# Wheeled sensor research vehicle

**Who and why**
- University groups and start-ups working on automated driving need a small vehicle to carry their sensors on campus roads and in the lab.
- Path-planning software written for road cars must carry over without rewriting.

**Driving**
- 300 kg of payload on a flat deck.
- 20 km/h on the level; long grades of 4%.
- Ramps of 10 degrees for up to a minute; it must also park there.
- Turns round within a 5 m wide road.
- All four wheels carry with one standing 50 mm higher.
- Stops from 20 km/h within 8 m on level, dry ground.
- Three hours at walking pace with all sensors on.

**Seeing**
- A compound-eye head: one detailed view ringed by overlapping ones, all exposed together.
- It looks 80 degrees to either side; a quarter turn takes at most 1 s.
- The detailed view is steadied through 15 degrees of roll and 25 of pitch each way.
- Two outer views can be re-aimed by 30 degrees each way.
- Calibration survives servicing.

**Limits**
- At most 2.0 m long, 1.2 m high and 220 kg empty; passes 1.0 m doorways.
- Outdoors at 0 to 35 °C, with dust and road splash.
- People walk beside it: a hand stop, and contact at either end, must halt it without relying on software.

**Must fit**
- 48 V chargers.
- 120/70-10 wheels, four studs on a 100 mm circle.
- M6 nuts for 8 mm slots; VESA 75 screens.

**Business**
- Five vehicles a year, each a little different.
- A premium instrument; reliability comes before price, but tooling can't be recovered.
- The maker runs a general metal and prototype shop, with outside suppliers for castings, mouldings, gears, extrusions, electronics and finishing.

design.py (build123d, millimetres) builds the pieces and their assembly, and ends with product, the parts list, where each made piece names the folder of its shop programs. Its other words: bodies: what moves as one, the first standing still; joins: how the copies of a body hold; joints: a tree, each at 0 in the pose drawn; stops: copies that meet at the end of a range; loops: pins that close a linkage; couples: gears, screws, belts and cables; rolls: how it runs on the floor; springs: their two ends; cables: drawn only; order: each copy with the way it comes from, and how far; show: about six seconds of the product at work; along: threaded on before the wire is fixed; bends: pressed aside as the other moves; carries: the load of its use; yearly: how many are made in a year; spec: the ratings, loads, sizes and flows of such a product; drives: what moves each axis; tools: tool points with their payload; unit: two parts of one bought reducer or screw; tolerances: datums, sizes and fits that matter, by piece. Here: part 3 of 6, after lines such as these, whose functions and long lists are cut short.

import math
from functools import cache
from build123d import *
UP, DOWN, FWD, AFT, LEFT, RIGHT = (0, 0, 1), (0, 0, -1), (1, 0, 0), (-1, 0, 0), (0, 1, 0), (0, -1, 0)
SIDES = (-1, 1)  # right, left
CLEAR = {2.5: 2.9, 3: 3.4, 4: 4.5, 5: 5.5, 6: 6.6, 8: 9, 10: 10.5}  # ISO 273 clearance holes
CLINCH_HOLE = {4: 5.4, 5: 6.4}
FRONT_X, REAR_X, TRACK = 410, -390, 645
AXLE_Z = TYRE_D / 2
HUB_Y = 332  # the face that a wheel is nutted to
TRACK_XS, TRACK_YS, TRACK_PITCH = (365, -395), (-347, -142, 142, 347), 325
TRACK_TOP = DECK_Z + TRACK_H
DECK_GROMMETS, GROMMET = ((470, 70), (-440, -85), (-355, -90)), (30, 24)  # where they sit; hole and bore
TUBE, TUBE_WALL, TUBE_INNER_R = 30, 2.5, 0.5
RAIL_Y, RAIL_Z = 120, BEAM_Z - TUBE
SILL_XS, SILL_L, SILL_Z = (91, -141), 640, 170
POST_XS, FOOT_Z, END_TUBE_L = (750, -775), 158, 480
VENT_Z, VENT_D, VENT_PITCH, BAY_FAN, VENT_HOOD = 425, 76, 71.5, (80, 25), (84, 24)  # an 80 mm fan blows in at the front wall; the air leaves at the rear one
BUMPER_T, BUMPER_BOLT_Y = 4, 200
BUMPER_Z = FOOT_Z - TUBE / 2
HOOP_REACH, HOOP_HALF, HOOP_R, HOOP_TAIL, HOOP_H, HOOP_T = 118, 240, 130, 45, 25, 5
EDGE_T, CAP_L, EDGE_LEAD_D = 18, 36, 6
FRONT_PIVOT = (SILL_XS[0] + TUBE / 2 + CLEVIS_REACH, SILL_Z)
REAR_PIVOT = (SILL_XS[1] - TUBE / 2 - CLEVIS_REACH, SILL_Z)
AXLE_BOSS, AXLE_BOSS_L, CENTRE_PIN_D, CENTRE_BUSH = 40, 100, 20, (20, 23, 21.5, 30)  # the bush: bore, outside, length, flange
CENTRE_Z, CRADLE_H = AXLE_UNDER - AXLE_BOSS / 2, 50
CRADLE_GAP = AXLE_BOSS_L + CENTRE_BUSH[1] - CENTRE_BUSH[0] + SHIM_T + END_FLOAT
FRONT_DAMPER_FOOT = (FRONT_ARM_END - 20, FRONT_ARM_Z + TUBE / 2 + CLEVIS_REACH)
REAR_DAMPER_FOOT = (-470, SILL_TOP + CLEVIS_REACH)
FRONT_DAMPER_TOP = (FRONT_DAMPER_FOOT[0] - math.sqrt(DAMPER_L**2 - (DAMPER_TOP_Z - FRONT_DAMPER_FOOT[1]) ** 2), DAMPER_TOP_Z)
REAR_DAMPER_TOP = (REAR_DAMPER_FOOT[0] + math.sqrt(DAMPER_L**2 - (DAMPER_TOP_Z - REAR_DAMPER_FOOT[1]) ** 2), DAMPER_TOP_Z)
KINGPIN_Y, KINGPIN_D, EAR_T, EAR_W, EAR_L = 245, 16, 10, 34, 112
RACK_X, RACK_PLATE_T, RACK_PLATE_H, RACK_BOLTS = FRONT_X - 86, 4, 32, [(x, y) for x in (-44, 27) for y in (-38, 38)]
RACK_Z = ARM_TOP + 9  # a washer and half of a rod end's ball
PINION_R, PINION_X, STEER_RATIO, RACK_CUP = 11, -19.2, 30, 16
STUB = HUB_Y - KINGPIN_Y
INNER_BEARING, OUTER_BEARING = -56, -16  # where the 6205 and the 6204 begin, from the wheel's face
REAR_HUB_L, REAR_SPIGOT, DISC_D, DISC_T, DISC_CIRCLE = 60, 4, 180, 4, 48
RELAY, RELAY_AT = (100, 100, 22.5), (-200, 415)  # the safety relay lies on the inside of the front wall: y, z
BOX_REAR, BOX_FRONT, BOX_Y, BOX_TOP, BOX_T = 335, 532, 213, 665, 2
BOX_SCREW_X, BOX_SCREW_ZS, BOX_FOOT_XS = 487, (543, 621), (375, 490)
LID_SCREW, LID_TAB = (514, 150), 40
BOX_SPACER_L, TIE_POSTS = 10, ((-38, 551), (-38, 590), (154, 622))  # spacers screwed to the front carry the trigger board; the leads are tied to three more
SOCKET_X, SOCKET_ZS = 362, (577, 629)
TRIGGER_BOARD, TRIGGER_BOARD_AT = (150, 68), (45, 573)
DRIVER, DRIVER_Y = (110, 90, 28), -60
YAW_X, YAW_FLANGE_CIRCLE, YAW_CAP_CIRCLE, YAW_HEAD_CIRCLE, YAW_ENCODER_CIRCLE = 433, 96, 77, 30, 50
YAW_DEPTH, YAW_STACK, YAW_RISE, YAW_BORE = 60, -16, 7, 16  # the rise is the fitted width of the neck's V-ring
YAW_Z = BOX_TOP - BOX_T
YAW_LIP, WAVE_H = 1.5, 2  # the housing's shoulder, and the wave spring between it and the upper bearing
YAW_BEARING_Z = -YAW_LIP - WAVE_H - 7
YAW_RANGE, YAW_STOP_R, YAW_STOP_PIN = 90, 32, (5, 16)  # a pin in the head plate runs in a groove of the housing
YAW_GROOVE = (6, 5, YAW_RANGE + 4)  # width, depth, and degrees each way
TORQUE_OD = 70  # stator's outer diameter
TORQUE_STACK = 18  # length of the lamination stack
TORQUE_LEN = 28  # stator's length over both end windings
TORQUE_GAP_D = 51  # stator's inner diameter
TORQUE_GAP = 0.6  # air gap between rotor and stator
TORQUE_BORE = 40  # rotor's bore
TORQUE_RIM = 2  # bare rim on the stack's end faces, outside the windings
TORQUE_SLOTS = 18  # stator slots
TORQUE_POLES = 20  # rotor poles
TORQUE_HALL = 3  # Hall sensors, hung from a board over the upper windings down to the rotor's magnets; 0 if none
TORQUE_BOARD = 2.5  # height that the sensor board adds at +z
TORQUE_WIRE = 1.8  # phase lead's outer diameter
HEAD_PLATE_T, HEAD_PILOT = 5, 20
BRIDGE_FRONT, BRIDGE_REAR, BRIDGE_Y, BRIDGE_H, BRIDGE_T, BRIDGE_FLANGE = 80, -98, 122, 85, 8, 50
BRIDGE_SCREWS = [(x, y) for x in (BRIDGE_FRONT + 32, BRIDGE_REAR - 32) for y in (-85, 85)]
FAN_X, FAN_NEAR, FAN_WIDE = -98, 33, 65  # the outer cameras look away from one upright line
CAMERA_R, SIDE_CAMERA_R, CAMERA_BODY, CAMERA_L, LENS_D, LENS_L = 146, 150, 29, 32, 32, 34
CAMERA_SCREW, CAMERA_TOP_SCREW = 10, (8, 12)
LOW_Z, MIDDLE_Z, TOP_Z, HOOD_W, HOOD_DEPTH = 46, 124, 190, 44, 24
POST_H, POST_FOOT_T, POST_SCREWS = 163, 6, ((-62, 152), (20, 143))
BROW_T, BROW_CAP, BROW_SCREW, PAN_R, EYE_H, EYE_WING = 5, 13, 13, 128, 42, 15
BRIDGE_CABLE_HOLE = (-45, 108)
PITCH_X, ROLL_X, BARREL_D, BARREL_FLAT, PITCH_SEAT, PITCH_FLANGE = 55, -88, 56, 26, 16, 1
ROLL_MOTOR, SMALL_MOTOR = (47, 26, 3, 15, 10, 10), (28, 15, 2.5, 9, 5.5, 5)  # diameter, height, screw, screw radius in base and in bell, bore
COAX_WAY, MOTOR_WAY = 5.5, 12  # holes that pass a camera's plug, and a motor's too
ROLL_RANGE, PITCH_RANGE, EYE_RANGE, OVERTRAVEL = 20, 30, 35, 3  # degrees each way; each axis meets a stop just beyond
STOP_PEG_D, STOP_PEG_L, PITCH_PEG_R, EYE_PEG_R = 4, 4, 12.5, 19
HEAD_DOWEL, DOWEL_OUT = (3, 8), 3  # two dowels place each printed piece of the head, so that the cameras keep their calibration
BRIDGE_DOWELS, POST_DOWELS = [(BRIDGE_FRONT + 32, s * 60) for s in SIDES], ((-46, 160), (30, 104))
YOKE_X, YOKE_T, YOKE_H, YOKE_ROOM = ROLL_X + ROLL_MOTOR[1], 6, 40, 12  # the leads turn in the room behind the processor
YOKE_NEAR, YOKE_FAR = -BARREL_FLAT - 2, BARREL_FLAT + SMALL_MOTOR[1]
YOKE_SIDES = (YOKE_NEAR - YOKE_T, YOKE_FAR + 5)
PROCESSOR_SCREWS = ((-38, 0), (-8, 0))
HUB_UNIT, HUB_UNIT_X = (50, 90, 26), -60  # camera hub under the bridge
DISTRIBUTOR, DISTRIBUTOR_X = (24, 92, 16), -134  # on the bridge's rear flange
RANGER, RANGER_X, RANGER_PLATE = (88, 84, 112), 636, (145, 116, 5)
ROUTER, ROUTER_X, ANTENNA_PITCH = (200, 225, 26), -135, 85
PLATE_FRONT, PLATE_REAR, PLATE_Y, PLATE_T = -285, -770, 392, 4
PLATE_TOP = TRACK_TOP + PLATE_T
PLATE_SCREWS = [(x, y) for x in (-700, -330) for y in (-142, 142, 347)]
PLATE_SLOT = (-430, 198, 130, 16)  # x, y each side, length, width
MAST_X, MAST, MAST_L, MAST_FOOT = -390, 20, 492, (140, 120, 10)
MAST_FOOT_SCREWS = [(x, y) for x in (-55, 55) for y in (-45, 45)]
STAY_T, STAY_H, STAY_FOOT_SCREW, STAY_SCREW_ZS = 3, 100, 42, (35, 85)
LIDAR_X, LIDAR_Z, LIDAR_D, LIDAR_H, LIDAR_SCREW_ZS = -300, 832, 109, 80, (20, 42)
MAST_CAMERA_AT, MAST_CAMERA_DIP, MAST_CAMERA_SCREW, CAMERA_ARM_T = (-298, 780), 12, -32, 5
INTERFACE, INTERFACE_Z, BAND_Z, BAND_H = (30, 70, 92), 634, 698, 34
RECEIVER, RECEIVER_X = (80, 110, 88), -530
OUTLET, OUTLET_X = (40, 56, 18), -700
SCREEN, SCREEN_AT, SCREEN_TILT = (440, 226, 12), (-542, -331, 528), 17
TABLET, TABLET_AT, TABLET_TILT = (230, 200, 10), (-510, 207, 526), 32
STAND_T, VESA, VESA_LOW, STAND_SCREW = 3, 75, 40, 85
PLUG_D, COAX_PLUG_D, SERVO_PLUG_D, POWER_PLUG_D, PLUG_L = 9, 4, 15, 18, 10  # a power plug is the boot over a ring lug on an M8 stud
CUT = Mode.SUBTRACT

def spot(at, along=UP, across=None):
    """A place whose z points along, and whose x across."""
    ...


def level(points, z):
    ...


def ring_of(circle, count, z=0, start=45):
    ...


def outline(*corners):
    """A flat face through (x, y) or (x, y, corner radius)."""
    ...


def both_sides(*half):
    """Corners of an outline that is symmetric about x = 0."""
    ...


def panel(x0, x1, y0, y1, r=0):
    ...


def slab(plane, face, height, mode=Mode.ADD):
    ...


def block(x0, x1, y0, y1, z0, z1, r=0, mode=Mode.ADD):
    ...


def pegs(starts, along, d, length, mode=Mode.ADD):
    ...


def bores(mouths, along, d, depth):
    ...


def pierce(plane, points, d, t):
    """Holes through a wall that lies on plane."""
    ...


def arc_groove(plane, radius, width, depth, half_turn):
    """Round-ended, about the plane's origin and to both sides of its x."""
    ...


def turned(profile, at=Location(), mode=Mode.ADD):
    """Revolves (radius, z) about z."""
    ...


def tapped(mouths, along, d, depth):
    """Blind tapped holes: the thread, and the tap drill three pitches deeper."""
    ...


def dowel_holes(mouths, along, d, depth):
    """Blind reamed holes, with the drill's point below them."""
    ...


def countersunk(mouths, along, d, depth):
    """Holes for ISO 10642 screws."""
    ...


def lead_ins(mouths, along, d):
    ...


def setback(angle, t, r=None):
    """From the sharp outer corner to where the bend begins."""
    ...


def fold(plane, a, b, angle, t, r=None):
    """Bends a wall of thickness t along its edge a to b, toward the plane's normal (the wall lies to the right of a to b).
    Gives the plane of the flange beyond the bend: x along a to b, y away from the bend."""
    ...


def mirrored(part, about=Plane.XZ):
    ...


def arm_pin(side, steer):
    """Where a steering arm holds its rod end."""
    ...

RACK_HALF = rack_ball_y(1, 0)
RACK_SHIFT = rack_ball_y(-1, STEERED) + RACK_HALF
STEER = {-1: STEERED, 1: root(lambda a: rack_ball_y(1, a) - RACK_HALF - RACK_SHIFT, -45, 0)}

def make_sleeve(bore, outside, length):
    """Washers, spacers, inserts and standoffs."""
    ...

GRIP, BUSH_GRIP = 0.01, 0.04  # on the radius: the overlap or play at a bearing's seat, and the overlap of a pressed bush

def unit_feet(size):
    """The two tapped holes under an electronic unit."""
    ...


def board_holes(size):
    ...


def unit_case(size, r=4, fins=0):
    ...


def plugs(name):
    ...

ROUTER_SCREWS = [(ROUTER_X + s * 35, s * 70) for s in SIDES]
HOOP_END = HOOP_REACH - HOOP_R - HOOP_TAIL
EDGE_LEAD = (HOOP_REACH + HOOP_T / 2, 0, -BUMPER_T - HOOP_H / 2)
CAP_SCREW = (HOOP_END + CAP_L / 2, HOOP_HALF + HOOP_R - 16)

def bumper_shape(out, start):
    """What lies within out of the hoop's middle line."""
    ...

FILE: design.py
def bumper_band(inner, outer, start, z0, z1):
    slab(Plane.XY.offset(z0), bumper_shape(outer, start), z1 - z0)
    slab(Plane.XY.offset(z0), bumper_shape(inner, start), z1 - z0, CUT)


@cache
def make_bumper_plate():
    with BuildPart() as plate:
        slab(Plane.XY.offset(-BUMPER_T), bumper_shape(HOOP_T / 2, HOOP_END), BUMPER_T)
        bores([(0, s * BUMPER_BOLT_Y, 0) for s in SIDES], DOWN, CLEAR[8], BUMPER_T)
        bores([(CAP_SCREW[0], s * CAP_SCREW[1], 0) for s in SIDES], DOWN, 4, BUMPER_T)
    return plate.part


@cache
def make_bumper_hoop():
    with BuildPart() as hoop:
        bumper_band(-HOOP_T / 2, HOOP_T / 2, HOOP_END, -BUMPER_T - HOOP_H, -BUMPER_T)
        bores([EDGE_LEAD], AFT, EDGE_LEAD_D, HOOP_T)
    return hoop.part


@cache
def make_safety_edge():
    with BuildPart() as edge:
        slab(Plane.XY.offset(-BUMPER_T - HOOP_H), bumper_shape(HOOP_T / 2 + EDGE_T, HOOP_END + CAP_L), BUMPER_T + HOOP_H)
        fillet(edge.edges().filter_by(Plane.XY).filter_by(lambda e: e.center().X > HOOP_END + CAP_L + 1), 9)
        slab(Plane.XY.offset(-BUMPER_T - HOOP_H), bumper_shape(HOOP_T / 2, HOOP_END), BUMPER_T + HOOP_H, CUT)
        block(HOOP_REACH, HOOP_REACH + HOOP_T / 2 + 6, -HOOP_HALF, HOOP_HALF, -BUMPER_T - HOOP_H, 0, mode=CUT)
    return edge.part


@cache
def make_edge_carrier():
    with BuildPart() as carrier:
        block(HOOP_REACH + HOOP_T / 2, HOOP_REACH + HOOP_T / 2 + 6, -HOOP_HALF, HOOP_HALF, -BUMPER_T - HOOP_H, 1.5)
    return carrier.part


@cache
def make_edge_cap():
    """Shuts an end of the safety edge: its screw at the origin, y outward."""
    flank = HOOP_HALF + HOOP_R + HOOP_T / 2 - CAP_SCREW[1] + 0.3
    with BuildPart() as cap:
        slab(Plane.YZ.offset(-CAP_L / 2), outline((-10, 0), (-10, 6, 3), (flank + EDGE_T + 4, 6, 9), (flank + EDGE_T + 4, -32, 9), (flank, -32), (flank, 0)), CAP_L)
        bores([(0, 0, 0)], UP, CLEAR[4], 6)
        bores([(0, flank + 8, -13)], LEFT, 20, EDGE_T)
    return cap.part


# ---------------------------------------------------------------- black box and neck yaw

BOX_FEET = [(x, y) for x in BOX_FOOT_XS for y in TRACK_YS[1:3]]
DRIVER_SCREWS = [(YAW_X + x, DRIVER_Y + y) for x, y in unit_feet(DRIVER)]
TRIGGER_STANDOFFS = [(TRIGGER_BOARD_AT[0] + y, TRIGGER_BOARD_AT[1] + z) for y, z in board_holes(TRIGGER_BOARD)]
BOX_SPACERS = [*TRIGGER_STANDOFFS, *TIE_POSTS]
LID_SCREWS = [(LID_SCREW[0], s * LID_SCREW[1]) for s in SIDES]


@cache
def make_box_base():
    t, back = BOX_T, setback(90, BOX_T)
    floor, x0, x1 = Plane.XY.offset(TRACK_TOP), BOX_REAR + back, BOX_FRONT - back
    half, narrow, high = BOX_Y - t - 0.3, BOX_Y - t - back, YAW_Z - TRACK_TOP - back
    with BuildPart() as base:
        slab(floor, panel(x0, x1, -narrow, narrow), t)
        rear = fold(floor, (x0, -narrow), (x0, narrow), 90, t)
        slab(rear, outline(*[(x + narrow, *rest) for x, *rest in both_sides((narrow, 0), (half, 6), (half, high, 5))]), t)
        front = fold(floor, (x1, narrow), (x1, -narrow), 90, t)
        slab(front, outline((0, 0), (2 * narrow, 0), (2 * narrow, high), (0, high)), t)
        for a, b in (((0, 8), (0, high - 6)), ((2 * narrow, high - 6), (2 * narrow, 8))):
            slab(fold(front, a, b, 90, t), outline((0, 0), (high - 14, 0), (high - 14, 54, 5), (0, 54, 5)), t)
        bores([(BOX_SCREW_X, s * (BOX_Y - t) - t * (s > 0), z) for s in SIDES for z in BOX_SCREW_ZS], LEFT, CLINCH_HOLE[4], t)
        for x in (narrow - LID_SCREW[1], narrow + LID_SCREW[1]):  # tabs under the lid, with relief beside them
            slab(front, panel(x - LID_TAB / 2 - t, x + LID_TAB / 2 + t, high - back, high), t, CUT)
            tab = fold(front, (x - LID_TAB / 2, high - back), (x + LID_TAB / 2, high - back), 90, t)
            slab(tab, outline((0, 0), (LID_TAB, 0), (LID_TAB, x1 - LID_SCREW[0] + 10, 5), (0, x1 - LID_SCREW[0] + 10, 5)), t)
            pierce(tab, [(LID_TAB / 2, x1 - LID_SCREW[0])], CLINCH_HOLE[4], t)
        bores([(BOX_FRONT, y, z) for y, z in BOX_SPACERS], AFT, CLEAR[3], t)
        pierce(floor, BOX_FEET, CLEAR[6], t)
        pierce(floor, DRIVER_SCREWS, CLEAR[4], t)
        pierce(floor, DECK_GROMMETS[:1], GROMMET[0], t)
    return base.part


@cache
def make_box_cover():
    t, r = BOX_T, 4
    half, length = BOX_Y - setback(90, t, r), BOX_FRONT - BOX_REAR
    lid = Plane(origin=(0, 0, BOX_TOP), x_dir=FWD, z_dir=DOWN)
    with BuildPart() as cover:
        slab(lid, panel(BOX_REAR, BOX_FRONT, -half, half), t)
        for a, b in (((BOX_REAR, half), (BOX_FRONT, half)), ((BOX_FRONT, -half), (BOX_REAR, -half))):
            slab(fold(lid, a, b, 90, t, r), panel(0, length, 0, BOX_TOP - TRACK_TOP - t - r), t)
        pierce(lid, [(YAW_X, 0)], 2 * YAW_STOP_R + YAW_GROOVE[0] + 2, t)
        pierce(lid, LID_SCREWS, CLEAR[4], t)
        pierce(lid, [(YAW_X + x, y) for x, y, _ in ring_of(YAW_FLANGE_CIRCLE, 4)], CLEAR[4], t)
        bores([(BOX_SCREW_X, -BOX_Y, z) for z in BOX_SCREW_ZS], LEFT, CLEAR[4], 2 * BOX_Y)
        bores([(SOCKET_X, -BOX_Y, z) for z in SOCKET_ZS], LEFT, 20.2, t)
    return cover.part


YAW_HOUSING_OUTSIDE = [(41.5, -YAW_DEPTH), (42, 0.5 - YAW_DEPTH), (42, -8), (54, -8), (54, 0)]
YAW_HOUSING_BORE = [(35.5, -YAW_DEPTH), (35.025, 0.5 - YAW_DEPTH), (35.025, YAW_STACK), (34, YAW_STACK), (34, -9), (26.5, -9),
                    (26 + GRIP, -8.5), (26 + GRIP, -YAW_LIP), (21.5, -YAW_LIP), (21.5, 0)]
YAW_LEAD_Z, YAW_LEAD_D = -48, 10


@cache
def make_yaw_housing():
    with BuildPart() as housing:
        turned([*YAW_HOUSING_OUTSIDE, *reversed(YAW_HOUSING_BORE)])
        bores(ring_of(YAW_FLANGE_CIRCLE, 4), DOWN, 4, 8)
        tapped(ring_of(YAW_CAP_CIRCLE, 4, -YAW_DEPTH), UP, 3, 8)
        bores([(-42, 0, YAW_LEAD_Z)], FWD, YAW_LEAD_D, 10)
        arc_groove(Plane.XY.offset(-YAW_GROOVE[1]), YAW_STOP_R, *YAW_GROOVE)
    return housing.part


YAW_CAP_OUTSIDE = [(34.5, 4), (35, 3.5), (35, 0), (42, 0), (42, -6)]
YAW_CAP_BORE = [(19, 4), (18.5 + GRIP, 3.5), (18.5 + GRIP, -3), (16.5, -3), (16.5, -6)]


@cache
def make_yaw_cap():
    with BuildPart() as cap:
        turned([*YAW_CAP_OUTSIDE, *reversed(YAW_CAP_BORE)])
        bores(ring_of(YAW_CAP_CIRCLE, 4), DOWN, CLEAR[3], 6)
        bores(ring_of(YAW_ENCODER_CIRCLE, 2, -6, 0), UP, 3, 10)
    return cap.part


YAW_SHAFT_TOP = [(9.5, YAW_RISE + 3), (9.95, YAW_RISE + 2.5), (9.95, YAW_RISE), (19.5, YAW_RISE), (20 + GRIP / 2, YAW_RISE - 0.5), (20 + GRIP / 2, YAW_BEARING_Z), (21.5, YAW_BEARING_Z), (21.5, YAW_STACK + 2)]
YAW_SHAFT_FOOT = [(12, -YAW_DEPTH - 16), (12.5 + GRIP / 2, -YAW_DEPTH - 15.5), (12.5 + GRIP / 2, 4 - YAW_DEPTH), (14, 4 - YAW_DEPTH), (14, -36), (19.5, -36), (19.985, -35.5), (19.985, YAW_STACK + 2), (21.5, YAW_STACK + 2)]
SHAFT_DOWEL = (YAW_HEAD_CIRCLE / 2, 0)  # clocks the head plate to the encoder


@cache
def make_yaw_shaft():
    with BuildPart() as shaft:
        turned([(YAW_BORE / 2, YAW_SHAFT_TOP[0][1]), *YAW_SHAFT_TOP[:-1], *reversed(YAW_SHAFT_FOOT), (YAW_BORE / 2, YAW_SHAFT_FOOT[0][1])])
        tapped(ring_of(YAW_HEAD_CIRCLE, 4, YAW_RISE), DOWN, 4, 9)
        dowel_holes([(*SHAFT_DOWEL, YAW_RISE)], DOWN, HEAD_DOWEL[0], HEAD_DOWEL[1] - DOWEL_OUT)
    return shaft.part


def make_torque_stack():
    with BuildPart() as stack:
        with Locations((0, 0, TORQUE_STACK / 2)):
            Cylinder(TORQUE_OD / 2, TORQUE_STACK)
            Cylinder(TORQUE_GAP_D / 2, TORQUE_STACK, mode=Mode.SUBTRACT)
        with Locations((0, 0, TORQUE_STACK / 2)):
            with PolarLocations(TORQUE_GAP_D / 2, TORQUE_SLOTS):
                Box(2.4, 1.2, TORQUE_STACK, mode=Mode.SUBTRACT)  # slot mouths between the teeth
    return stack.part


def make_torque_windings():
    tall = (TORQUE_LEN - TORQUE_STACK) / 2
    outer, inner = TORQUE_OD / 2 - TORQUE_RIM, TORQUE_GAP_D / 2 + 1.3
    with BuildPart() as windings:
        for z in (-tall / 2, TORQUE_STACK + tall / 2):
            with Locations((0, 0, z)):
                Cylinder(outer, tall)
                Cylinder(inner, tall, mode=Mode.SUBTRACT)
        ends = windings.edges().filter_by(GeomType.CIRCLE).group_by(Axis.Z)
        chamfer(ends[0] + ends[-1], tall * 0.3)
        for z in (-tall, TORQUE_STACK + tall):
            with Locations((0, 0, z)):
                with PolarLocations((outer + inner) / 2, TORQUE_SLOTS):
                    Box(outer - inner + 2, 0.5 + TORQUE_OD / 150, tall * 1.5, mode=Mode.SUBTRACT)  # between the coils
    return windings.part


def make_torque_rotor():
    outer = TORQUE_GAP_D / 2 - TORQUE_GAP
    with BuildPart() as rotor:
        with Locations((0, 0, TORQUE_STACK / 2)):
            Cylinder(outer, TORQUE_STACK + 4)  # the magnets stand 2 mm out at each end
            Cylinder(TORQUE_BORE / 2, TORQUE_STACK + 4, mode=Mode.SUBTRACT)
            with PolarLocations(outer, TORQUE_POLES):
                Box((outer - TORQUE_BORE / 2) * 1.1, 0.5, TORQUE_STACK + 4, mode=Mode.SUBTRACT)  # between the magnets
    return rotor.part


def make_torque_leads():
    top = (TORQUE_LEN + TORQUE_STACK) / 2
    mid = (TORQUE_OD / 2 - TORQUE_RIM + TORQUE_GAP_D / 2 + 1.3) / 2
    with BuildPart() as leads:
        for k in (-1, 0, 1):  # three phases; the first 15 mm of about 300
            with Locations(Location((0, 0, 0), (0, 0, 180 + (k + 0.5) * 360 / TORQUE_SLOTS)) * Location((mid, 0, top + 7.5))):
                Cylinder(TORQUE_WIRE / 2, 15)
        if TORQUE_HALL:
            with BuildPart(mode=Mode.ADD):
                with Locations((0, 0, top + 0.6)):
                    Cylinder(mid + 2, 1.2)
                    Cylinder(TORQUE_GAP_D / 2 + 0.4, 1.2, mode=Mode.SUBTRACT)
                    Box(TORQUE_OD, TORQUE_OD, 9, align=(Align.MAX, Align.CENTER, Align.CENTER), mode=Mode.SUBTRACT)
                for k in (-1, 0, 1):  # the sensors reach down beside the magnets' ends, 120 electrical degrees apart
                    with Locations(Location((0, 0, 0), (0, 0, k * 240 / TORQUE_POLES)) * Location((TORQUE_GAP_D / 2 + 0.65, 0, TORQUE_STACK + 0.2))):
                        Box(1, 2.8, top + 0.8 - TORQUE_STACK, align=(Align.CENTER, Align.CENTER, Align.MIN))
                for k in (-2, -1, 0, 1, 2):
                    with Locations((mid, k * 1.4, top + TORQUE_BOARD / 2)):
                        Box(1.2, 1.2, TORQUE_BOARD)  # pads of the five thin sensor leads
    return leads.part


@cache
def make_encoder_body():
    with BuildPart() as body:
        turned([(17.5, 0), (30, 0), (30, 8), (17.5, 8)])
        bores(ring_of(YAW_ENCODER_CIRCLE, 2, 0, 0), UP, CLEAR[3], 8)
    return body.part


def make_encoder_ring():
    return make_sleeve(25.04, 34, 8)


@cache
def make_neck_seal():
    """V-ring as fitted: it turns with the yaw shaft, and its lip wipes the housing at z = 0."""
    bore = 20 - BUSH_GRIP
    with BuildPart() as seal:
        turned([(bore, YAW_RISE), (25, YAW_RISE), (25, 3.5), (22.5, 2.6), (26.5, 0.7), (26.5, 0), (25, 0), (21.5, 1.5), (bore, 2.5)])
    return seal.part


# ---------------------------------------------------------------- head


def gaze(turn, radius, z):
    """A place on a ray of the fan: z looks outward, y is up."""
    way = Vector(1, 0, 0).rotate(Axis.Z, turn)
    return Plane(origin=Vector(FAN_X, 0, z) + way * radius, x_dir=Vector(UP).cross(way), z_dir=way)


def fan(turn, radius, aside=0):
    point = gaze(turn, radius, 0).from_local_coords((aside, 0, 0))
    return point.X, point.Y


def camera_seat(back, wall=4):
    """The pocket for a camera whose back lies on the plane, with two screws and a cable way through the wall behind."""
    half = CAMERA_BODY / 2 + 0.3
    slab(back, panel(-half, half, -half, half), CAMERA_L + 4, CUT)
    pierce(back.offset(-wall), [(s * CAMERA_SCREW, 0) for s in SIDES], CLEAR[3], wall)
    pierce(back.offset(-wall), [(0, 0)], 9, wall)


@cache
def make_camera():
    """29 mm machine-vision camera with its C-mount lens; it looks along z from its back."""
    half, r, end = CAMERA_BODY / 2, LENS_D / 2, CAMERA_L + LENS_L
    with BuildPart() as camera:
        block(-half, half, -half, half, 0, CAMERA_L, 2)
        turned([(0, CAMERA_L), (13, CAMERA_L), (13, CAMERA_L + 4), (r - 1, CAMERA_L + 4), (r - 1, CAMERA_L + 12), (r - 2, CAMERA_L + 12), (r - 2, CAMERA_L + 14),
                (r - 0.5, CAMERA_L + 14), (r - 0.5, end - 12), (r - 1.5, end - 12), (r - 1.5, end - 10), (r, end - 10), (r, end, 1), (r - 2.5, end), (r - 5, end - 3), (0, end - 1.5)])
        bores([(s * CAMERA_SCREW, 0, 0) for s in SIDES], UP, 3, 6)
        bores([(s * CAMERA_TOP_SCREW[0], half, CAMERA_TOP_SCREW[1]) for s in SIDES], RIGHT, 3, 6)
    return camera.part


HUB_SCREWS = [(HUB_UNIT_X + x, y) for x, y in unit_feet(HUB_UNIT)]
FOOT_SCREWS = [(x, s * y) for s in SIDES for x, y in POST_SCREWS]
PLATE_DOWELS = BRIDGE_DOWELS + [(x, s * y) for s in SIDES for x, y in POST_DOWELS]
DISTRIBUTOR_SCREWS = [(DISTRIBUTOR_X + x, y) for x, y in unit_feet(DISTRIBUTOR)]


@cache
def make_head_plate():
    front, rear = BRIDGE_FRONT + BRIDGE_FLANGE - 6, BRIDGE_REAR - BRIDGE_FLANGE - 2
    half = [(front, 108, 6), (52, 108), (30, 153, 6), (-40, 174, 6), (-72, 162, 6), (-76, BRIDGE_Y), (rear, BRIDGE_Y, 6)]
    with BuildPart() as plate:
        slab(Plane.XY.offset(-HEAD_PLATE_T), outline(*half, *[(c[0], -c[1], *c[2:]) for c in reversed(half)]), HEAD_PLATE_T)
        bores([(0, 0, 0)], DOWN, HEAD_PILOT, HEAD_PLATE_T)
        bores(ring_of(YAW_HEAD_CIRCLE, 4) + level(HUB_SCREWS + DISTRIBUTOR_SCREWS, 0), DOWN, CLEAR[4], HEAD_PLATE_T)
        bores(level([SHAFT_DOWEL, *PLATE_DOWELS], 0), DOWN, HEAD_DOWEL[0], HEAD_PLATE_T)
        bores([(YAW_STOP_R, 0, 0)], DOWN, YAW_STOP_PIN[0], HEAD_PLATE_T)
        bores([(x, y, 0) for x, y in BRIDGE_SCREWS + FOOT_SCREWS], DOWN, 4, HEAD_PLATE_T)
    return plate.part


def motor_holes(motor, end):
    """The screws in a gimbal motor's base (0) or bell (1)."""
    return [p[:2] for p in ring_of(2 * motor[3 + end], 4 if motor == ROLL_MOTOR else 2, start=45 if motor == ROLL_MOTOR else 0)]


def dowel_seats(points, z=0):
    dowel_holes(level(points, z), UP, HEAD_DOWEL[0], DOWEL_OUT + 1)


@cache
def make_bridge():
    t, h, front, rear = BRIDGE_T, BRIDGE_H, BRIDGE_FRONT, BRIDGE_REAR
    lug = Plane(origin=(ROLL_X - t, 0, MIDDLE_Z), x_dir=LEFT, z_dir=FWD)
    with BuildPart() as bridge:
        slab(Plane.XZ.offset(-BRIDGE_Y), outline(
            (front + BRIDGE_FLANGE, 0), (front + BRIDGE_FLANGE, t, 3), (front, t, 10), (front, h, 3), (rear, h, 3), (rear, t, 10), (rear - BRIDGE_FLANGE, t, 3),
            (rear - BRIDGE_FLANGE, 0), (rear + t, 0), (rear + t, h - t), (front - t, h - t), (front - t, 0)), 2 * BRIDGE_Y)
        for s in SIDES:  # the lower lenses look out through these notches
            slab(Plane.YZ.offset(front - t), panel(s * 82, s * (BRIDGE_Y + 9), LOW_Z - 24, LOW_Z + 21, 3), t + 1, CUT)
        block(FAN_X + CAMERA_R - 4, front - t, -19, 19, LOW_Z - 19, h - t)
        camera_seat(gaze(0, CAMERA_R, LOW_Z))
        slab(lug, outline(*both_sides((30, h - MIDDLE_Z), (24, 24, 20))), t)
        pierce(lug, motor_holes(ROLL_MOTOR, 0), CLEAR[3], t)
        pierce(lug, [(0, 0)], 20, t)
        for y in (-66, 0, 66):  # windows for the leads and for fingers
            slab(Plane.YZ.offset(rear), panel(y - 24, y + 24, 22, 66, 6), t, CUT)
        for s, edge in zip(SIDES, YOKE_SIDES):  # the yoke's corners land on these
            corner = Vector(0, edge, -YOKE_H / 2).rotate(Axis.X, -s * (ROLL_RANGE + OVERTRAVEL))
            block(YOKE_X - 2, YOKE_X + YOKE_T + 2, corner.Y - 5, corner.Y + 5, h, MIDDLE_Z + corner.Z, 1)
        dowel_seats(BRIDGE_DOWELS)
        bores([(BRIDGE_CABLE_HOLE[0], s * BRIDGE_CABLE_HOLE[1], h) for s in SIDES], DOWN, 18, t)
        bores(level(BRIDGE_SCREWS + DISTRIBUTOR_SCREWS, 0), UP, CLEAR[4], t)
    return bridge.part

@cache
def make_left_post():
    """Carries a side camera, a lower camera and one end of the brow."""
    half, inner, outer = HOOD_W / 2, SIDE_CAMERA_R - 4, SIDE_CAMERA_R + HOOD_DEPTH + 2
    post = [fan(FAN_WIDE, inner, -half), (*fan(FAN_WIDE, outer, -half), 3), (*fan(FAN_WIDE, outer, half), 3), (*fan(FAN_WIDE, inner, half), 3)]
    back, front = CAMERA_R - 4, CAMERA_R + HOOD_DEPTH
    hood = [(*fan(FAN_NEAR, back, -half), 2), (*fan(FAN_NEAR, front, -half), 3), (*fan(FAN_NEAR, front, half), 3), (4, 130, 10),
            fan(FAN_WIDE, outer - 8, -half + 2), fan(FAN_WIDE, inner + 1, -half + 2), fan(FAN_NEAR, back, half)]
    with BuildPart() as part:
        slab(Plane.XY, outline(*post), POST_H)
        slab(Plane.XY, outline(*hood), BRIDGE_H - BRIDGE_T - 5)
        slab(Plane.XY, outline((-74, 136, 4), (-70, 164, 6), (-40, 177, 6), (32, 154, 6), (54, 108, 4), (14, 98)), POST_FOOT_T)
        camera_seat(gaze(FAN_WIDE, SIDE_CAMERA_R, MIDDLE_Z))
        camera_seat(gaze(FAN_NEAR, CAMERA_R, LOW_Z))
        slab(gaze(FAN_WIDE, inner, 0), panel(-14, 14, 14, MIDDLE_Z - 22, 4), 22, CUT)  # hollow toward the middle
        bores([(x, y, 0) for x, y in POST_SCREWS], UP, CLEAR[4], POST_FOOT_T)
        bores([(*fan(FAN_WIDE, BROW_SCREW_R, s * BROW_SCREW), POST_H) for s in SIDES], DOWN, 4, 7)
        dowel_holes([(*fan(FAN_WIDE, BROW_SCREW_R), POST_H)], DOWN, HEAD_DOWEL[0], HEAD_DOWEL[1] - DOWEL_OUT)
        dowel_seats(POST_DOWELS)
    return part.part


@cache
def make_right_post():
    return mirrored(make_left_post())


BROW_SCREW_R = SIDE_CAMERA_R + 11
PAN_Z = POST_H + BROW_T


def pan_axis(side):
    """On top of the brow: z up, x along the eye's gaze."""
    return Plane(origin=(*fan(side * FAN_NEAR, PAN_R), PAN_Z), x_dir=gaze(side * FAN_NEAR, 0, 0).z_dir, z_dir=UP)


@cache
def make_brow():
    """Joins the posts, and carries the top camera and both eyes."""
    half, inner, outer = HOOD_W / 2, SIDE_CAMERA_R - 4, SIDE_CAMERA_R + HOOD_DEPTH + 2
    front = CAMERA_R + HOOD_DEPTH
    web = [fan(0, front - 4, half), fan(FAN_NEAR, PAN_R + 22), fan(FAN_WIDE, outer - 8, 4 - half), fan(FAN_WIDE, inner + 4, half - 4), fan(FAN_NEAR + 8, PAN_R - 22), fan(0, PAN_R - 18, half)]
    with BuildPart() as brow:
        slab(Plane.XY.offset(POST_H), outline(*web, *[(x, -y) for x, y in reversed(web)]), BROW_T)
        block(FAN_X + PAN_R - 8, FAN_X + front, -half, half, POST_H, TOP_Z + EYE_H / 2, 3)
        block(FAN_X + PAN_R - 8, FAN_X + CAMERA_R - 4, -17, 17, PAN_Z + 4, TOP_Z + EYE_H / 2 - 4, mode=CUT)
        camera_seat(gaze(0, CAMERA_R, TOP_Z))
        for s in SIDES:
            slab(Plane.XY.offset(POST_H), outline(*[(*fan(s * FAN_WIDE, r, a), 3) for r, a in ((inner, -half), (outer, -half), (outer, half), (inner, half))]), BROW_CAP)
            screws = [(*fan(s * FAN_WIDE, BROW_SCREW_R, k * BROW_SCREW), POST_H + BROW_CAP) for k in SIDES]
            bores(screws, DOWN, CLEAR[3], BROW_CAP)
            bores(screws, DOWN, 6.5, BROW_CAP - 6)
            pierce(pan_axis(s).offset(-BROW_T), [c[::-1] for c in motor_holes(SMALL_MOTOR, 0)], CLEAR[2.5], BROW_T)
            pierce(pan_axis(s).offset(-BROW_T), [(0, 0)], MOTOR_WAY, BROW_T)
            pegs([pan_axis(s).from_local_coords((EYE_PEG_R, 0, 0))], UP, STOP_PEG_D, STOP_PEG_L)
            dowel_seats([fan(s * FAN_WIDE, BROW_SCREW_R)], POST_H)
    return brow.part


EYE_BACK_X, EYE_MIDDLE = CAMERA_R - PAN_R, TOP_Z - PAN_Z
EYE_TOP = EYE_MIDDLE + EYE_H / 2


@cache
def make_left_eye_shell():
    """Covers its pan motor, which stands on z = 0, and looks along x."""
    d, height, screw = SMALL_MOTOR[0], SMALL_MOTOR[1], SMALL_MOTOR[4]
    half = CAMERA_BODY / 2
    with BuildPart() as shell:
        block(-EYE_BACK_X, EYE_BACK_X + HOOD_DEPTH, -HOOD_W / 2, HOOD_W / 2, EYE_TOP - EYE_H, EYE_TOP, 3)
        block(-EYE_BACK_X, EYE_BACK_X + HOOD_DEPTH - 10, 0, HOOD_W / 2 + EYE_WING, EYE_TOP - EYE_H, EYE_TOP, 3)
        bores([(0, 0, 0)], UP, d + 2, height)
        bores([(0, s * screw, height) for s in SIDES], UP, CLEAR[2.5], 5)
        bores([(0, 0, height)], UP, COAX_WAY, 5)
        arc_groove(Plane.XY, EYE_PEG_R, STOP_PEG_D + 1, STOP_PEG_L + 0.5, EYE_RANGE + OVERTRAVEL - math.degrees(0.5 / EYE_PEG_R))
        block(-3, EYE_BACK_X + 1, -screw - 3, screw + 3, height + 5, EYE_MIDDLE + 10, mode=CUT)  # room for the lead
        bores([(0, s * screw, EYE_TOP) for s in SIDES], DOWN, 5.5, EYE_H / 2)
        block(EYE_BACK_X, EYE_BACK_X + HOOD_DEPTH, -half - 0.3, half + 0.3, EYE_MIDDLE - half - 0.5, EYE_MIDDLE + half, mode=CUT)
        screws = [(EYE_BACK_X + CAMERA_TOP_SCREW[1], s * CAMERA_TOP_SCREW[0], EYE_TOP) for s in SIDES]
        bores(screws, DOWN, CLEAR[3], 8)
        bores(screws, DOWN, 6.5, 2.5)
    return shell.part


@cache
def make_right_eye_shell():
    return mirrored(make_left_eye_shell())


@cache
def make_gimbal_stator(motor):
    """Base, hollow stem and wound stack of an outer-rotor motor."""
    r, h, bore = motor[0] / 2, motor[1], motor[5] / 2
    with BuildPart() as stator:
        turned([(bore, 0), (r, 0), (r, 5), (0.3 * r, 5), (0.3 * r, 6), (r - 3, 6), (r - 3, h - 5.5), (bore + 1, h - 5.5), (bore + 1, h - 1), (bore, h - 1)])
        bores([(x, y, 0) for x, y in motor_holes(motor, 0)], UP, motor[2], 5)
    return stator.part


@cache
def make_gimbal_bell(motor):
    r, h, bore = motor[0] / 2, motor[1], motor[5] / 2
    with BuildPart() as bell:
        turned([(r - 2.6, 5.2), (r, 5.2), (r, h - 1), (r - 1, h), (bore, h), (bore, h - 0.9), (bore + 1.05, h - 0.9), (bore + 1.05, h - 5.3), (r - 2.6, h - 5.3)])
        bores([(x, y, h) for x, y in motor_holes(motor, 1)], DOWN, motor[2], 5.3)
    return bell.part


@cache
def make_yoke():
    """Rolls about x; the middle eye pitches between its arms."""
    near, far = YOKE_SIDES
    back = Plane.YZ.offset(YOKE_X)
    half, flare = YOKE_H / 2, math.radians(PITCH_RANGE + OVERTRAVEL) + math.asin(STOP_PEG_D / 2 / PITCH_PEG_R)
    arm = outline((YOKE_X, -half), (YOKE_X + 70, -half), (PITCH_X - 20, -15), (PITCH_X + 15, -15, 14), (PITCH_X + 15, 15, 14), (PITCH_X - 20, 15), (YOKE_X + 70, half), (YOKE_X, half))
    pocket = outline(*[(PITCH_X + x, s * x * math.tan(flare)) for x, s in ((7.5, -1), (16, -1), (16, 1), (7.5, 1))])  # for the barrel's stop peg
    with BuildPart() as yoke:
        slab(back, panel(near, far, -half, half), YOKE_T)
        slab(Plane.XZ.offset(-YOKE_NEAR), arm, YOKE_T)
        slab(Plane.XZ.offset(-far), arm, 5)
        pierce(back, motor_holes(ROLL_MOTOR, 1), CLEAR[3], YOKE_T)
        pierce(back, [(0, 0)], ROLL_MOTOR[5], YOKE_T)
        slab(Plane.XZ.offset(-YOKE_NEAR), pocket, YOKE_T / 2, CUT)
        bores([(PITCH_X, near, 0)], LEFT, 10.2, YOKE_T)
        bores([(x, near, z) for x, z in PROCESSOR_SCREWS], LEFT, CLEAR[3], YOKE_T)
        bores([(PITCH_X + x, far, z) for x, z in motor_holes(SMALL_MOTOR, 0)], RIGHT, CLEAR[2.5], 5)
        bores([(x, far, 0) for x in (PITCH_X, PROCESSOR_SCREWS[1][0], YOKE_X + YOKE_T + 8)], RIGHT, MOTOR_WAY, 5)  # cable ways
    return yoke.part


@cache
def make_eye_processor():
    """Image processor and inertial sensor of the middle eye, between the yoke's arms."""
    with BuildPart() as unit:
        slab(Plane.YZ.offset(YOKE_X + YOKE_T + YOKE_ROOM), panel(YOKE_NEAR, -YOKE_NEAR, -26, 26, 4), 50)
        bores([(x, YOKE_NEAR, z) for x, z in PROCESSOR_SCREWS], LEFT, 3, 8)
    return unit.part


BARREL_BACK, BARREL_FRONT, MAIN_CAMERA_SCREW = -25, 21, 13


@cache
def make_barrel():
    """Shell of the middle eye: it looks along z and pitches about x."""
    with BuildPart() as barrel:
        turned([(0, BARREL_BACK), (BARREL_D / 2, BARREL_BACK, 5), (BARREL_D / 2, BARREL_FRONT), (22.1, BARREL_FRONT), (22.1, BARREL_FRONT - 3.5), (20.3, BARREL_FRONT - 3.5),
                (20.3, BARREL_BACK + 4), (0, BARREL_BACK + 4)])
        for s in SIDES:
            block(s * BARREL_FLAT, s * BARREL_D, -20, 20, BARREL_BACK, BARREL_FRONT, mode=CUT)
        bores([(-BARREL_FLAT, 0, 0)], FWD, PITCH_SEAT, 8)
        lead_ins([(-BARREL_FLAT, 0, 0)], FWD, PITCH_SEAT)
        pegs([(-BARREL_FLAT, 0, PITCH_PEG_R)], AFT, STOP_PEG_D, STOP_PEG_L)
        bores([(BARREL_FLAT, 0, s * SMALL_MOTOR[4]) for s in SIDES], AFT, CLEAR[2.5], 8)
        bores([(BARREL_FLAT, 0, 0)], AFT, COAX_WAY, 8)
        slab(Plane.YZ.offset(BARREL_FLAT - 10.8), panel(-3, 3, -SMALL_MOTOR[4] - 3, BARREL_FRONT + 3, 2.5), 8, CUT)  # for the screw heads, and the camera's lead as it slides in
        bores([(s * MAIN_CAMERA_SCREW, 0, BARREL_BACK) for s in SIDES], UP, CLEAR[3], 4)
    return barrel.part


@cache
def make_main_camera():
    with BuildPart() as camera:
        turned([(0, BARREL_BACK + 4), (20, BARREL_BACK + 4), (20, BARREL_FRONT - 4), (18.5, BARREL_FRONT - 4), (18.5, BARREL_FRONT + 3), (16, BARREL_FRONT + 3), (13, BARREL_FRONT - 1), (0, BARREL_FRONT + 1)])
        bores([(s * MAIN_CAMERA_SCREW, 0, BARREL_BACK + 4) for s in SIDES], UP, 3, 6)
    return camera.part


BEZEL_OUTSIDE = [(21.5, -3), (22, -2.5), (22, 0), (BARREL_D / 2, 0), (BARREL_D / 2, 4.5), (BARREL_D / 2 - 1.5, 6)]
BEZEL_BORE = 39


@cache
def make_bezel():
    with BuildPart() as bezel:
        turned([(BEZEL_BORE / 2, BEZEL_OUTSIDE[0][1]), *BEZEL_OUTSIDE, (BEZEL_BORE / 2, BEZEL_OUTSIDE[-1][1])])
    return bezel.part


PIVOT_PROFILE = [(10, 0), (5, 0), (5, YOKE_T), (3.5, YOKE_T), (3.5, YOKE_T + 1), (2.49, YOKE_T + 1), (2.49, YOKE_T + 5.7), (2.2, YOKE_T + 6)]
PIVOT_HEAD = 3


@cache
def make_pivot_cap():
    with BuildPart() as cap:
        turned([(0, -PIVOT_HEAD), (PIVOT_PROFILE[0][0], -PIVOT_HEAD), *PIVOT_PROFILE, (0, PIVOT_PROFILE[-1][1])])
    return cap.part


# ---------------------------------------------------------------- on the deck


@cache
def make_ranger_plate():
    length, width, t = RANGER_PLATE
    with BuildPart() as plate:
        block(-length / 2, length / 2, -width / 2, width / 2, 0, t, 4)
        pierce(Plane.XY, unit_feet(RANGER), CLEAR[4], t)
        pierce(Plane.XY, [(0, 0)], 14, t)
    return plate.part


def ranger_window(mode):
    slab(Plane.YZ.offset(RANGER[0] / 2 - 2), panel(-24, 24, 14, 52, 5), 2, mode)


@cache
def make_range_camera():
    length, width, height = RANGER
    with BuildPart() as camera:
        unit_case(RANGER, 12)
        fillet(camera.faces().sort_by(Axis.Z)[-1].edges(), 3)
        block(14 - length / 2, length / 2 - 14, 14 - width / 2, width / 2 - 14, height - 1.5, height, 5, CUT)
        block(8, 26, -width / 2, 1.5 - width / 2, 10, height - 12, mode=CUT)
        ranger_window(CUT)
    return camera.part


@cache
def make_range_window():
    with BuildPart() as window:
        ranger_window(Mode.ADD)
    return window.part


@cache
def make_router():
    length, width, height = ROUTER
    with BuildPart() as router:
        block(-length / 2 + 20, length / 2 - 20, -width / 2 + 20, width / 2 - 20, 0, 10, 20)
        block(-length / 2, length / 2, -width / 2, width / 2, 10, 10 + height, 24)
        top = router.faces().sort_by(Axis.Z)[-1]
        chamfer(top.edges(), 20, 14, reference=top)
        bores([(x - ROUTER_X, y, 0) for x, y in ROUTER_SCREWS], UP, 4, 10)
    return router.part


@cache
def make_antenna():
    with BuildPart() as antenna:
        block(-10, 0, -6, 6, -5, 5)
        slab(Plane.YZ.offset(-18), outline((-9, -5, 3), (9, -5, 3), (7, 165, 5), (-7, 165, 5)), 8)
    return antenna.part


STAND_SCREWS = [(SCREEN_AT[0] + s * STAND_SCREW, TRACK_YS[0]) for s in SIDES]
TABLET_SCREWS = [(TABLET_AT[0] - 20, TABLET_AT[1] + s * 45) for s in SIDES]
PLATE_UNIT_SCREWS = [(RECEIVER_X + x, y) for x, y in unit_feet(RECEIVER)] + [(OUTLET_X + x, y) for x, y in unit_feet(OUTLET)]


@cache
def make_equipment_plate():
    x, y, length, width = PLATE_SLOT
    with BuildPart() as plate:
        block(PLATE_REAR, PLATE_FRONT, -PLATE_Y, PLATE_Y, 0, PLATE_T, 8)
        for s in SIDES:
            block(x - width / 2, x + width / 2, s * y - length / 2, s * y + length / 2, 0, PLATE_T, 7, CUT)
        pierce(Plane.XY, PLATE_SCREWS + STAND_SCREWS, CLEAR[6], PLATE_T)
        pierce(Plane.XY, [(MAST_X + u, v) for u, v in MAST_FOOT_SCREWS] + TABLET_SCREWS, CLEAR[5], PLATE_T)
        pierce(Plane.XY, PLATE_UNIT_SCREWS, CLEAR[4], PLATE_T)
        pierce(Plane.XY, DECK_GROMMETS[1:], GROMMET[0], PLATE_T)  # cable way
    return plate.part


MAST_SLOT = [(10, -9), (10, -2.6), (8.2, -2.6), (8.2, -5.5), (6.6, -5.5), (3.7, -2.7), (3.7, 2.7), (6.6, 5.5), (8.2, 5.5), (8.2, 2.6), (10, 2.6), (10, 9)]
MAST_SECTION = [corner for a, b in ((1, 0), (0, 1), (-1, 0), (0, -1)) for corner in [(a * x - b * y, b * x + a * y) for x, y in MAST_SLOT]]  # 20 x 20, slot 5
MAST_CORE, MAST_THREAD, MAST_CAP_PEG = 4.2, 14, (4.5, 8)


@cache
def make_mast():
    with BuildPart() as mast:
        slab(Plane.XY, outline(*MAST_SECTION), MAST_L)
        bores([(0, 0, 0)], UP, MAST_CORE, MAST_L)
        bores([(0, 0, 0)], UP, 5, MAST_THREAD)
        bores([(0, 0, MAST_L)], DOWN, MAST_CAP_PEG[0], MAST_CAP_PEG[1] + 2)
    return mast.part


@cache
def make_mast_cap():
    with BuildPart() as cap:
        block(-MAST / 2, MAST / 2, -MAST / 2, MAST / 2, 0, 3, 1.5)
        pegs([(0, 0, 0)], DOWN, MAST_CAP_PEG[0] + 0.1, MAST_CAP_PEG[1])
    return cap.part


@cache
def make_mast_foot():
    length, width, t = MAST_FOOT
    with BuildPart() as foot:
        block(-length / 2, length / 2, -width / 2, width / 2, 0, t, 6)
        pierce(Plane.XY, MAST_FOOT_SCREWS + [(s * STAY_FOOT_SCREW, 0) for s in SIDES], 5, t)
        countersunk([(0, 0, 0)], UP, 5, t)
    return foot.part


@cache
def make_mast_stay():
    """Stands against the mast at x = 0."""
    t, half = STAY_T, MAST / 2
    back, hole = setback(90, t, 4), STAY_FOOT_SCREW - MAST / 2
    with BuildPart() as stay:
        slab(Plane.XY, outline((back, -half), (hole + 12, -half, 4), (hole + 12, half, 4), (back, half)), t)
        pierce(Plane.XY, [(hole, 0)], CLEAR[5], t)
        leg = fold(Plane.XY, (back, -half), (back, half), 90, t, 4)
        slab(leg, outline((0, 0), (MAST, 0), (MAST, STAY_H - back, 4), (0, STAY_H - back, 4)), t)
        pierce(leg, [(half, z - back) for z in STAY_SCREW_ZS], CLEAR[5], t)
    return stay.part


@cache
def make_lidar_bracket():
    """Stands against the mast at x = 0; the lidar lies on z = t."""
    t, reach = STAY_T, LIDAR_X - MAST_X - MAST / 2
    back = setback(90, t, 4)
    with BuildPart() as bracket:
        slab(Plane.XY, outline((back, -20), (back + 8, -20), (reach - 20, -42, 10), (reach + 40, -42, 25), (reach + 40, 42, 25), (reach - 20, 42, 10), (back + 8, 20), (back, 20)), t)
        pierce(Plane.XY, [(reach, 0)], CLEAR[6], t)
        pierce(Plane.XY, [(reach, s * 30) for s in SIDES], 4.2, t)
        leg = fold(Plane.XY, (back, -20), (back, 20), 90, t, 4)
        slab(leg, outline((0, 0), (40, 0), (40, 50, 8), (0, 50, 8)), t)
        pierce(leg, [(20, z + t - back) for z in LIDAR_SCREW_ZS], CLEAR[5], t)
    return bracket.part


LIDAR_WINDOW = (14, 58)


@cache
def make_lidar_base():
    r = LIDAR_D / 2
    with BuildPart() as base:
        turned([(0, 0), (r, 0, 2), (r, LIDAR_WINDOW[0]), (0, LIDAR_WINDOW[0])])
        bores([(0, 0, 0)], UP, 6, 10)
        pegs([(0, s * 30, 0) for s in SIDES], DOWN, 4, STAY_T)
    return base.part


@cache
def make_lidar_window():
    with BuildPart() as window:
        pegs([(0, 0, LIDAR_WINDOW[0])], UP, LIDAR_D - 2, LIDAR_WINDOW[1] - LIDAR_WINDOW[0])
    return window.part


@cache
def make_lidar_cap():
    r = LIDAR_D / 2
    with BuildPart() as cap:
        turned([(0, LIDAR_WINDOW[1]), (r, LIDAR_WINDOW[1]), (r, LIDAR_H, 4), (0, LIDAR_H)])
    return cap.part


@cache
def make_mast_camera():
    """It looks along x; its left side, at y = 0, takes the screw."""
    with BuildPart() as camera:
        block(-45, 45, -42, 0, -20, 20)
        fillet(camera.edges().filter_by(Axis.Y), 16)
        fillet(camera.faces().sort_by(Axis.Y)[0].edges(), 8)
        pegs([(40, -21, 0)], FWD, 24, 12)
        bores([(52, -21, 0)], AFT, 18, 2)
        bores([(MAST_CAMERA_SCREW, 0, 0)], RIGHT, 5, 10)
    return camera.part


CAMERA_ARM = Vector(MAST_CAMERA_AT[0] - MAST_X, 0, 0) + Vector(MAST_CAMERA_SCREW, 0, 0).rotate(Axis.Y, MAST_CAMERA_DIP)


@cache
def make_camera_arm():
    """On the mast's left side: x forward, y up."""
    x, y = CAMERA_ARM.X, CAMERA_ARM.Z
    with BuildPart() as arm:
        slab(Plane.XY, outline((-10, -16, 4), (x + 12, y - 16, 8), (x + 12, y + 20, 8), (-10, y + 24, 4)), CAMERA_ARM_T)
        pierce(Plane.XY, [(0, 0), (x, y)], CLEAR[5], CAMERA_ARM_T)
    return arm.part


@cache
def make_interface_box():
    """Behind the mast: its front at x = 0."""
    depth, width, height = INTERFACE
    with BuildPart() as box:
        block(-depth, 0, -width / 2, width / 2, 0, height, 3)
        bores([(-depth, s * 20, BAND_Z - INTERFACE_Z) for s in SIDES], FWD, 4, 8)
        pegs([(-depth / 2, s * 16, height) for s in SIDES], UP, PLUG_D, PLUG_L)
        pegs([(-depth / 2, -16, 0), (-7, -28, 0)], DOWN, PLUG_D, PLUG_L)  # data and supply
    return box.part


@cache
def make_box_band():
    """Slides down the mast, which stands at the origin, and holds the interface box."""
    half, back, wide = MAST / 2, -MAST / 2 - 0.5 - INTERFACE[0], INTERFACE[1] / 2 + 0.4
    with BuildPart() as band:
        block(back - 3, -half + 3, -wide - 3, wide + 3, -BAND_H / 2, BAND_H / 2, 5)
        block(-half, half + 3, -half - 3.4, half + 3.4, -BAND_H / 2, BAND_H / 2, 2)
        slab(Plane.XZ.offset(half + 0.4), outline((half, -17), (half, -4), (half + 34, -20, 3), (half + 30, -31, 3)), 3)
        block(back, -half - 0.1, -wide, wide, -BAND_H, BAND_H, 2, CUT)
        block(-half - 1, half, -half - 0.4, half + 0.4, -BAND_H, BAND_H, mode=CUT)
        bores([(half, 0, 6)], FWD, CLEAR[5], 3)
        bores([(back, s * 20, 0) for s in SIDES], AFT, CLEAR[4], 3)
    return band.part


@cache
def make_receiver():
    length, width, height = RECEIVER
    with BuildPart() as receiver:
        unit_case((length, width, height - 16))
        plugs("Navigation receiver")
    return receiver.part


@cache
def make_receiver_dome():
    length, width, height = RECEIVER
    with BuildPart() as dome:
        block(-length / 2 - 3, length / 2 + 3, -width / 2 - 3, width / 2 + 3, height - 16, height, 7)
        fillet(dome.faces().sort_by(Axis.Z)[-1].edges(), 4)
    return dome.part


def vesa(low):
    return [(s * VESA / 2, low + k * VESA) for s in SIDES for k in (0, 1)]


def screen_picture(size, border, mode):
    slab(Plane.XY.offset(-1), panel(border - size[0] / 2, size[0] / 2 - border, border + 3, size[1] - border), 1, mode)


@cache
def make_screen_case(size):
    """It faces +z; the middle of its lower front edge is the origin."""
    width, height, t = size
    with BuildPart() as case:
        block(-width / 2, width / 2, 0, height, -t, 0, 5)
        screen_picture(size, 6, CUT)
        bores([(x, y, -t) for x, y in vesa(VESA_LOW)], UP, 4, 7)
    return case.part


@cache
def make_screen_glass(size):
    with BuildPart() as glass:
        screen_picture(size, 7.2, Mode.ADD)
    return glass.part


def stand(size, tilt, lift, toe, half, screws, hole):
    """A foot under the screen, bent up behind it. The screen faces -y; its lower front edge is lift above the origin."""
    t, turn = STAND_T, math.radians(tilt)
    heel = size[2] / math.cos(turn) - (lift - t) * math.tan(turn) - 4 * math.tan(math.pi / 4 - turn / 2)
    slab(Plane.XY, outline((-half, heel), (-half, -toe, 5), (half, -toe, 5), (half, heel)), t)
    pierce(Plane.XY, screws, hole, t)
    back = fold(Plane.XY, (-half, heel), (half, heel), 90 - tilt, t, 4)
    low = back.to_local_coords(Vector(0, 0, lift)).Y + VESA_LOW
    slab(back, outline((0, 0), (2 * half, 0), (2 * half, 14), (half + 50, low + VESA + 12, 8), (half - 50, low + VESA + 12, 8), (0, 14)), t)
    pierce(back, [(half + x, y) for x, y in vesa(low)], CLEAR[4], t)
    slab(back, panel(half - 28, half + 28, low - 12, low + VESA - 2, 6), t, CUT)


@cache
def make_screen_stand():
    with BuildPart() as part:
        stand(SCREEN, SCREEN_TILT, SCREEN_AT[2] - PLATE_TOP, 30, 120, [(x - SCREEN_AT[0], y - SCREEN_AT[1]) for x, y in STAND_SCREWS], CLEAR[6])
    return part.part


@cache
def make_tablet_stand():
    with BuildPart() as part:
        stand(TABLET, TABLET_TILT, TABLET_AT[2] - PLATE_TOP, 34, 60, [(y - TABLET_AT[1], x - TABLET_AT[0]) for x, y in TABLET_SCREWS], CLEAR[5])
    return part.part


# ---------------------------------------------------------------- where each copy stands; pairs run right, then left

HERE = Location()
ENDS = (1, -1)  # front, rear


def spots(points, along, frame=HERE, across=None):
    return [frame * spot(at, along, across) for at in points]


def toward(a, b):
    return (Vector(b) - Vector(a)).normalized()


KNUCKLES = {s: Pos(FRONT_X, s * KINGPIN_Y, AXLE_Z) * Rot(0, 0, STEER[s]) for s in SIDES}
FRONT_WHEELS = [KNUCKLES[s] * spot((0, s * STUB, 0), (0, s, 0), FWD) for s in SIDES]
REAR_WHEELS = [spot((REAR_X, s * HUB_Y, AXLE_Z), (0, s, 0), FWD) for s in SIDES]
WHEELS = FRONT_WHEELS + REAR_WHEELS
HUB_ENDS = [w * Pos(0, 0, OUTER_BEARING + 14) for w in FRONT_WHEELS] + [w * Pos(0, 0, REAR_SPIGOT) for w in REAR_WHEELS]
HALF_SHAFTS = [spot((REAR_X, 0, AXLE_Z), (0, s, 0), FWD) for s in SIDES]
TRANSAXLE = HALF_SHAFTS[1]
CENTRE = spot((FRONT_X, 0, CENTRE_Z), FWD, LEFT)
CRADLE_REAR = -AXLE_BOSS_L / 2 - (CENTRE_BUSH[1] - CENTRE_BUSH[0]) / 2  # along the centre pin
CRADLE_FRONT = CRADLE_REAR + CRADLE_GAP
RACK, PINION = Pos(RACK_X, 0, RACK_Z), Pos(RACK_X + PINION_X, 0, RACK_Z)
RACK_BALLS = [Vector(RACK_X, s * RACK_HALF + RACK_SHIFT, RACK_Z) for s in SIDES]
ARM_PINS = [arm_pin(s, STEER[s]) for s in SIDES]
TIES = [spot(a, toward(a, b), Vector(UP).cross(toward(a, b))) for a, b in zip(RACK_BALLS, ARM_PINS)]
CLEVIS_PINS = [(x, s * RAIL_Y, z) for x, z in (FRONT_PIVOT, REAR_PIVOT, FRONT_DAMPER_TOP, REAR_DAMPER_TOP, FRONT_DAMPER_FOOT, REAR_DAMPER_FOOT) for s in SIDES]
CLEVIS_WAYS = [way for way in (FWD, AFT, DOWN, DOWN, UP, UP) for _ in SIDES]
DAMPERS = [spot(a, toward(a, b), Vector(LEFT).cross(toward(a, b))) for a, b in zip(CLEVIS_PINS[8:], CLEVIS_PINS[4:8])]
WALLS = [spot((x + e * TUBE / 2, 0, 0), (e, 0, 0), (0, e, 0)) for x, e in zip(SILL_XS, ENDS)]
VENTS = [w * Pos(0, VENT_Z, 0) for w in WALLS]
RELAY_SPOT = WALLS[0] * spot((*RELAY_AT, 0), DOWN, LEFT)
BUMPERS = [spot((x, 0, BUMPER_Z), UP, (e, 0, 0)) for x, e in zip(POST_XS, ENDS)]
CAPS = [b * Pos(CAP_SCREW[0], s * CAP_SCREW[1], 0) * Rot(0, 0, 90 - 90 * s) for b in BUMPERS for s in SIDES]
